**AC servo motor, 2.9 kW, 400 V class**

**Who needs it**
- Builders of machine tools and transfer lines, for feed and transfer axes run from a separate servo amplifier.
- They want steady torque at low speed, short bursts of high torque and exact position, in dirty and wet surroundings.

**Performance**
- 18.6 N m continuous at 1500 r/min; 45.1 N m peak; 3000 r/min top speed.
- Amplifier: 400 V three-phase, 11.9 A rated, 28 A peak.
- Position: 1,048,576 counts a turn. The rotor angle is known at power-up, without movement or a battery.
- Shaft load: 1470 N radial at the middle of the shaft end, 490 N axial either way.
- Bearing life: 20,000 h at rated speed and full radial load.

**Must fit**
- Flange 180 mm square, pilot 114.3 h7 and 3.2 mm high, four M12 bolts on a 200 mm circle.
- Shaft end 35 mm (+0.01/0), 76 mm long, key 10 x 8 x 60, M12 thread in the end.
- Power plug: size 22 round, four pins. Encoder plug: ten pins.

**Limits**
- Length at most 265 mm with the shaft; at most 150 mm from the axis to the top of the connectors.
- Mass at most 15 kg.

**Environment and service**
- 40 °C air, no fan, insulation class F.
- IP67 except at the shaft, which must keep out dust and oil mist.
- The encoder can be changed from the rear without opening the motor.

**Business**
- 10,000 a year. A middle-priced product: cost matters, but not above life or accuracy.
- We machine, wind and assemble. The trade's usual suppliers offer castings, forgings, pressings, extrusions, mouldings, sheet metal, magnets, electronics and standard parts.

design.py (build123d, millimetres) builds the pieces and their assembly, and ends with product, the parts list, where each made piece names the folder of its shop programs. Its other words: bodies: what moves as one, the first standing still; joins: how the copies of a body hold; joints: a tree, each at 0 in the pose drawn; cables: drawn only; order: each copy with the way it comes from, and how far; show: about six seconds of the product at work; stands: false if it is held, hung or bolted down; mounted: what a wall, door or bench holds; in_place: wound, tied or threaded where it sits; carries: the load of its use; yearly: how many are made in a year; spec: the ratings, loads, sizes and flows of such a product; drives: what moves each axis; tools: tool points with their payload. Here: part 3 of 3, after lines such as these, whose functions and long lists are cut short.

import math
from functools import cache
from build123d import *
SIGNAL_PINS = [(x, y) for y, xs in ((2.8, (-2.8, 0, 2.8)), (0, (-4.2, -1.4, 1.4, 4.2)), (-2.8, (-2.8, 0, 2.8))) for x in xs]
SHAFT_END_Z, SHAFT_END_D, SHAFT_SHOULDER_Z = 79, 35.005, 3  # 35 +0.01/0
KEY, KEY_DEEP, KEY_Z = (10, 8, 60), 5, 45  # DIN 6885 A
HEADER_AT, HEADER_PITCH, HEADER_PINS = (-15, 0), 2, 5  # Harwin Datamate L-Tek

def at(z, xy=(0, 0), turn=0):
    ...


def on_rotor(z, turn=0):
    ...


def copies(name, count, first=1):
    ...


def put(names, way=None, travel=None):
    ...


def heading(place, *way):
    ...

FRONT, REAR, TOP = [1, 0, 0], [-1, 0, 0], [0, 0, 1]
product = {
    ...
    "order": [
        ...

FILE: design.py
        {"group": "rear end", "steps": [
            put("Rear bracket-1"), put("Rear seat ring-1", FRONT, 40), put("Earth terminal-1", FRONT, 40), put("Washer M4-1", FRONT, 40), put("Earth screw-1", FRONT, 45),
            put("Wave washer-1", FRONT, 40), put("Frame O-ring-2", FRONT, 10),
        ]},
        {"group": "board", "steps": [put("Encoder board-1"), put(["Encoder header-1", *copies("Header pin", HEADER_PINS)], REAR, 10)]},
        # the finished encoder is turned against a reference, and what error is left is stored in its memory
        {"group": "encoder", "steps": [
            put("Encoder case-1"), put("Encoder pin-2", REAR, 10), put(["Encoder bearing inner-1", "Encoder bearing outer-1"], REAR, 25), put("Encoder spacer-1", REAR, 20),
            put(["Encoder bearing inner-2", "Encoder bearing outer-2"], REAR, 15), put("Encoder hub-1", REAR, 30),
            put("Encoder wave washer-1", FRONT, 10), put("Encoder circlip-1", FRONT, 10), put("Code disc-1", REAR, 10),
            put("@board", REAR, 10), put(copies("Case screw", 3), REAR, 15), put("Encoder coupling-1", FRONT, 15), put(copies("Case screw", 2, 4), FRONT, 15),
        ]},
        {"group": "cover", "steps": [
            put("Encoder cover-1"), put("Cover O-ring-1", FRONT, 10), put("Signal gasket-1", TOP, 10), put(["Signal shell-1", "Signal insert-1", *copies("Signal pin", len(SIGNAL_PINS))], TOP, 20),
            put(copies("Signal screw", 4), TOP, 20),
        ]},
        put("Frame-1"), put("Dowel-1", FRONT, 15), put("Dowel-2", REAR, 15), put("@stator", REAR, 80),
        put("@rotor", FRONT, 120), put(copies("Washer M8", 4), FRONT, 15), put(copies("Frame screw", 4), FRONT, 45),
        put("@rear end", REAR, 60), put(copies("Washer M8", 4, 5), REAR, 35), put(copies("Frame screw", 4, 5), REAR, 65),
        put("Power gasket-1", TOP, 10), put(["Power shell-1", "Power insert-1", *copies("Power pin", 4)], TOP, 25),
        put(copies("Washer M3", 4), TOP, 25), put(copies("Power screw", 4), TOP, 35),
        put("@encoder", REAR, 25), put("Hub screw-1", REAR, 30), put(copies("Washer M3", 2, 9), REAR, 25), put(copies("Coupling screw", 2), REAR, 35),
        put("Encoder lid-1", REAR, 15), put(copies("Lid screw", 2), REAR, 15), put("Encoder plug-1", REAR, 15),
        put("@cover", REAR, 35), put(copies("Washer M3", 4, 5), REAR, 30), put(copies("Cover screw", 4), REAR, 50),
        put("Shaft seal-1", FRONT, 95), put("Output key-1", heading(on_rotor(0), 0, 1, 0), 15), put("Label-1", TOP, 10),
    ],
    "show": [
        {"move": {"shaft": 180}, "seconds": 1}, {"move": {"shaft": 90}, "seconds": 0.7},
        {"move": {"shaft": 1170}, "seconds": 2.5, "steady": True}, {"move": {"shaft": 0}, "seconds": 2},
    ],
    "stands": False,
    "mounted": ["Front bracket-1"],
    "carries": [{"on": ["Shaft-1"], "newtons": 1470}],
    "spec": {
        "size": [239, 180, 224], "volts": 400, "watts": 2900,
        "grams": 13500,
        "ip": 67,  # with both plugs mated, and not at the shaft, whose seal only keeps out dust and oil mist
        "mates": [["Front bracket-1", "PCD 200"], ["Shaft-1", "M12"]],
        "loads": [{"on": "Shaft-1", "newtons": 1470, "way": [0, 0, -1], "at": list(at(KEY_Z).position)},
                  {"on": "Shaft-1", "newtons": 490, "way": REAR, "at": list(at(SHAFT_END_Z).position)}, {"joint": "shaft", "newton_metres": 45.1}],
    },
}
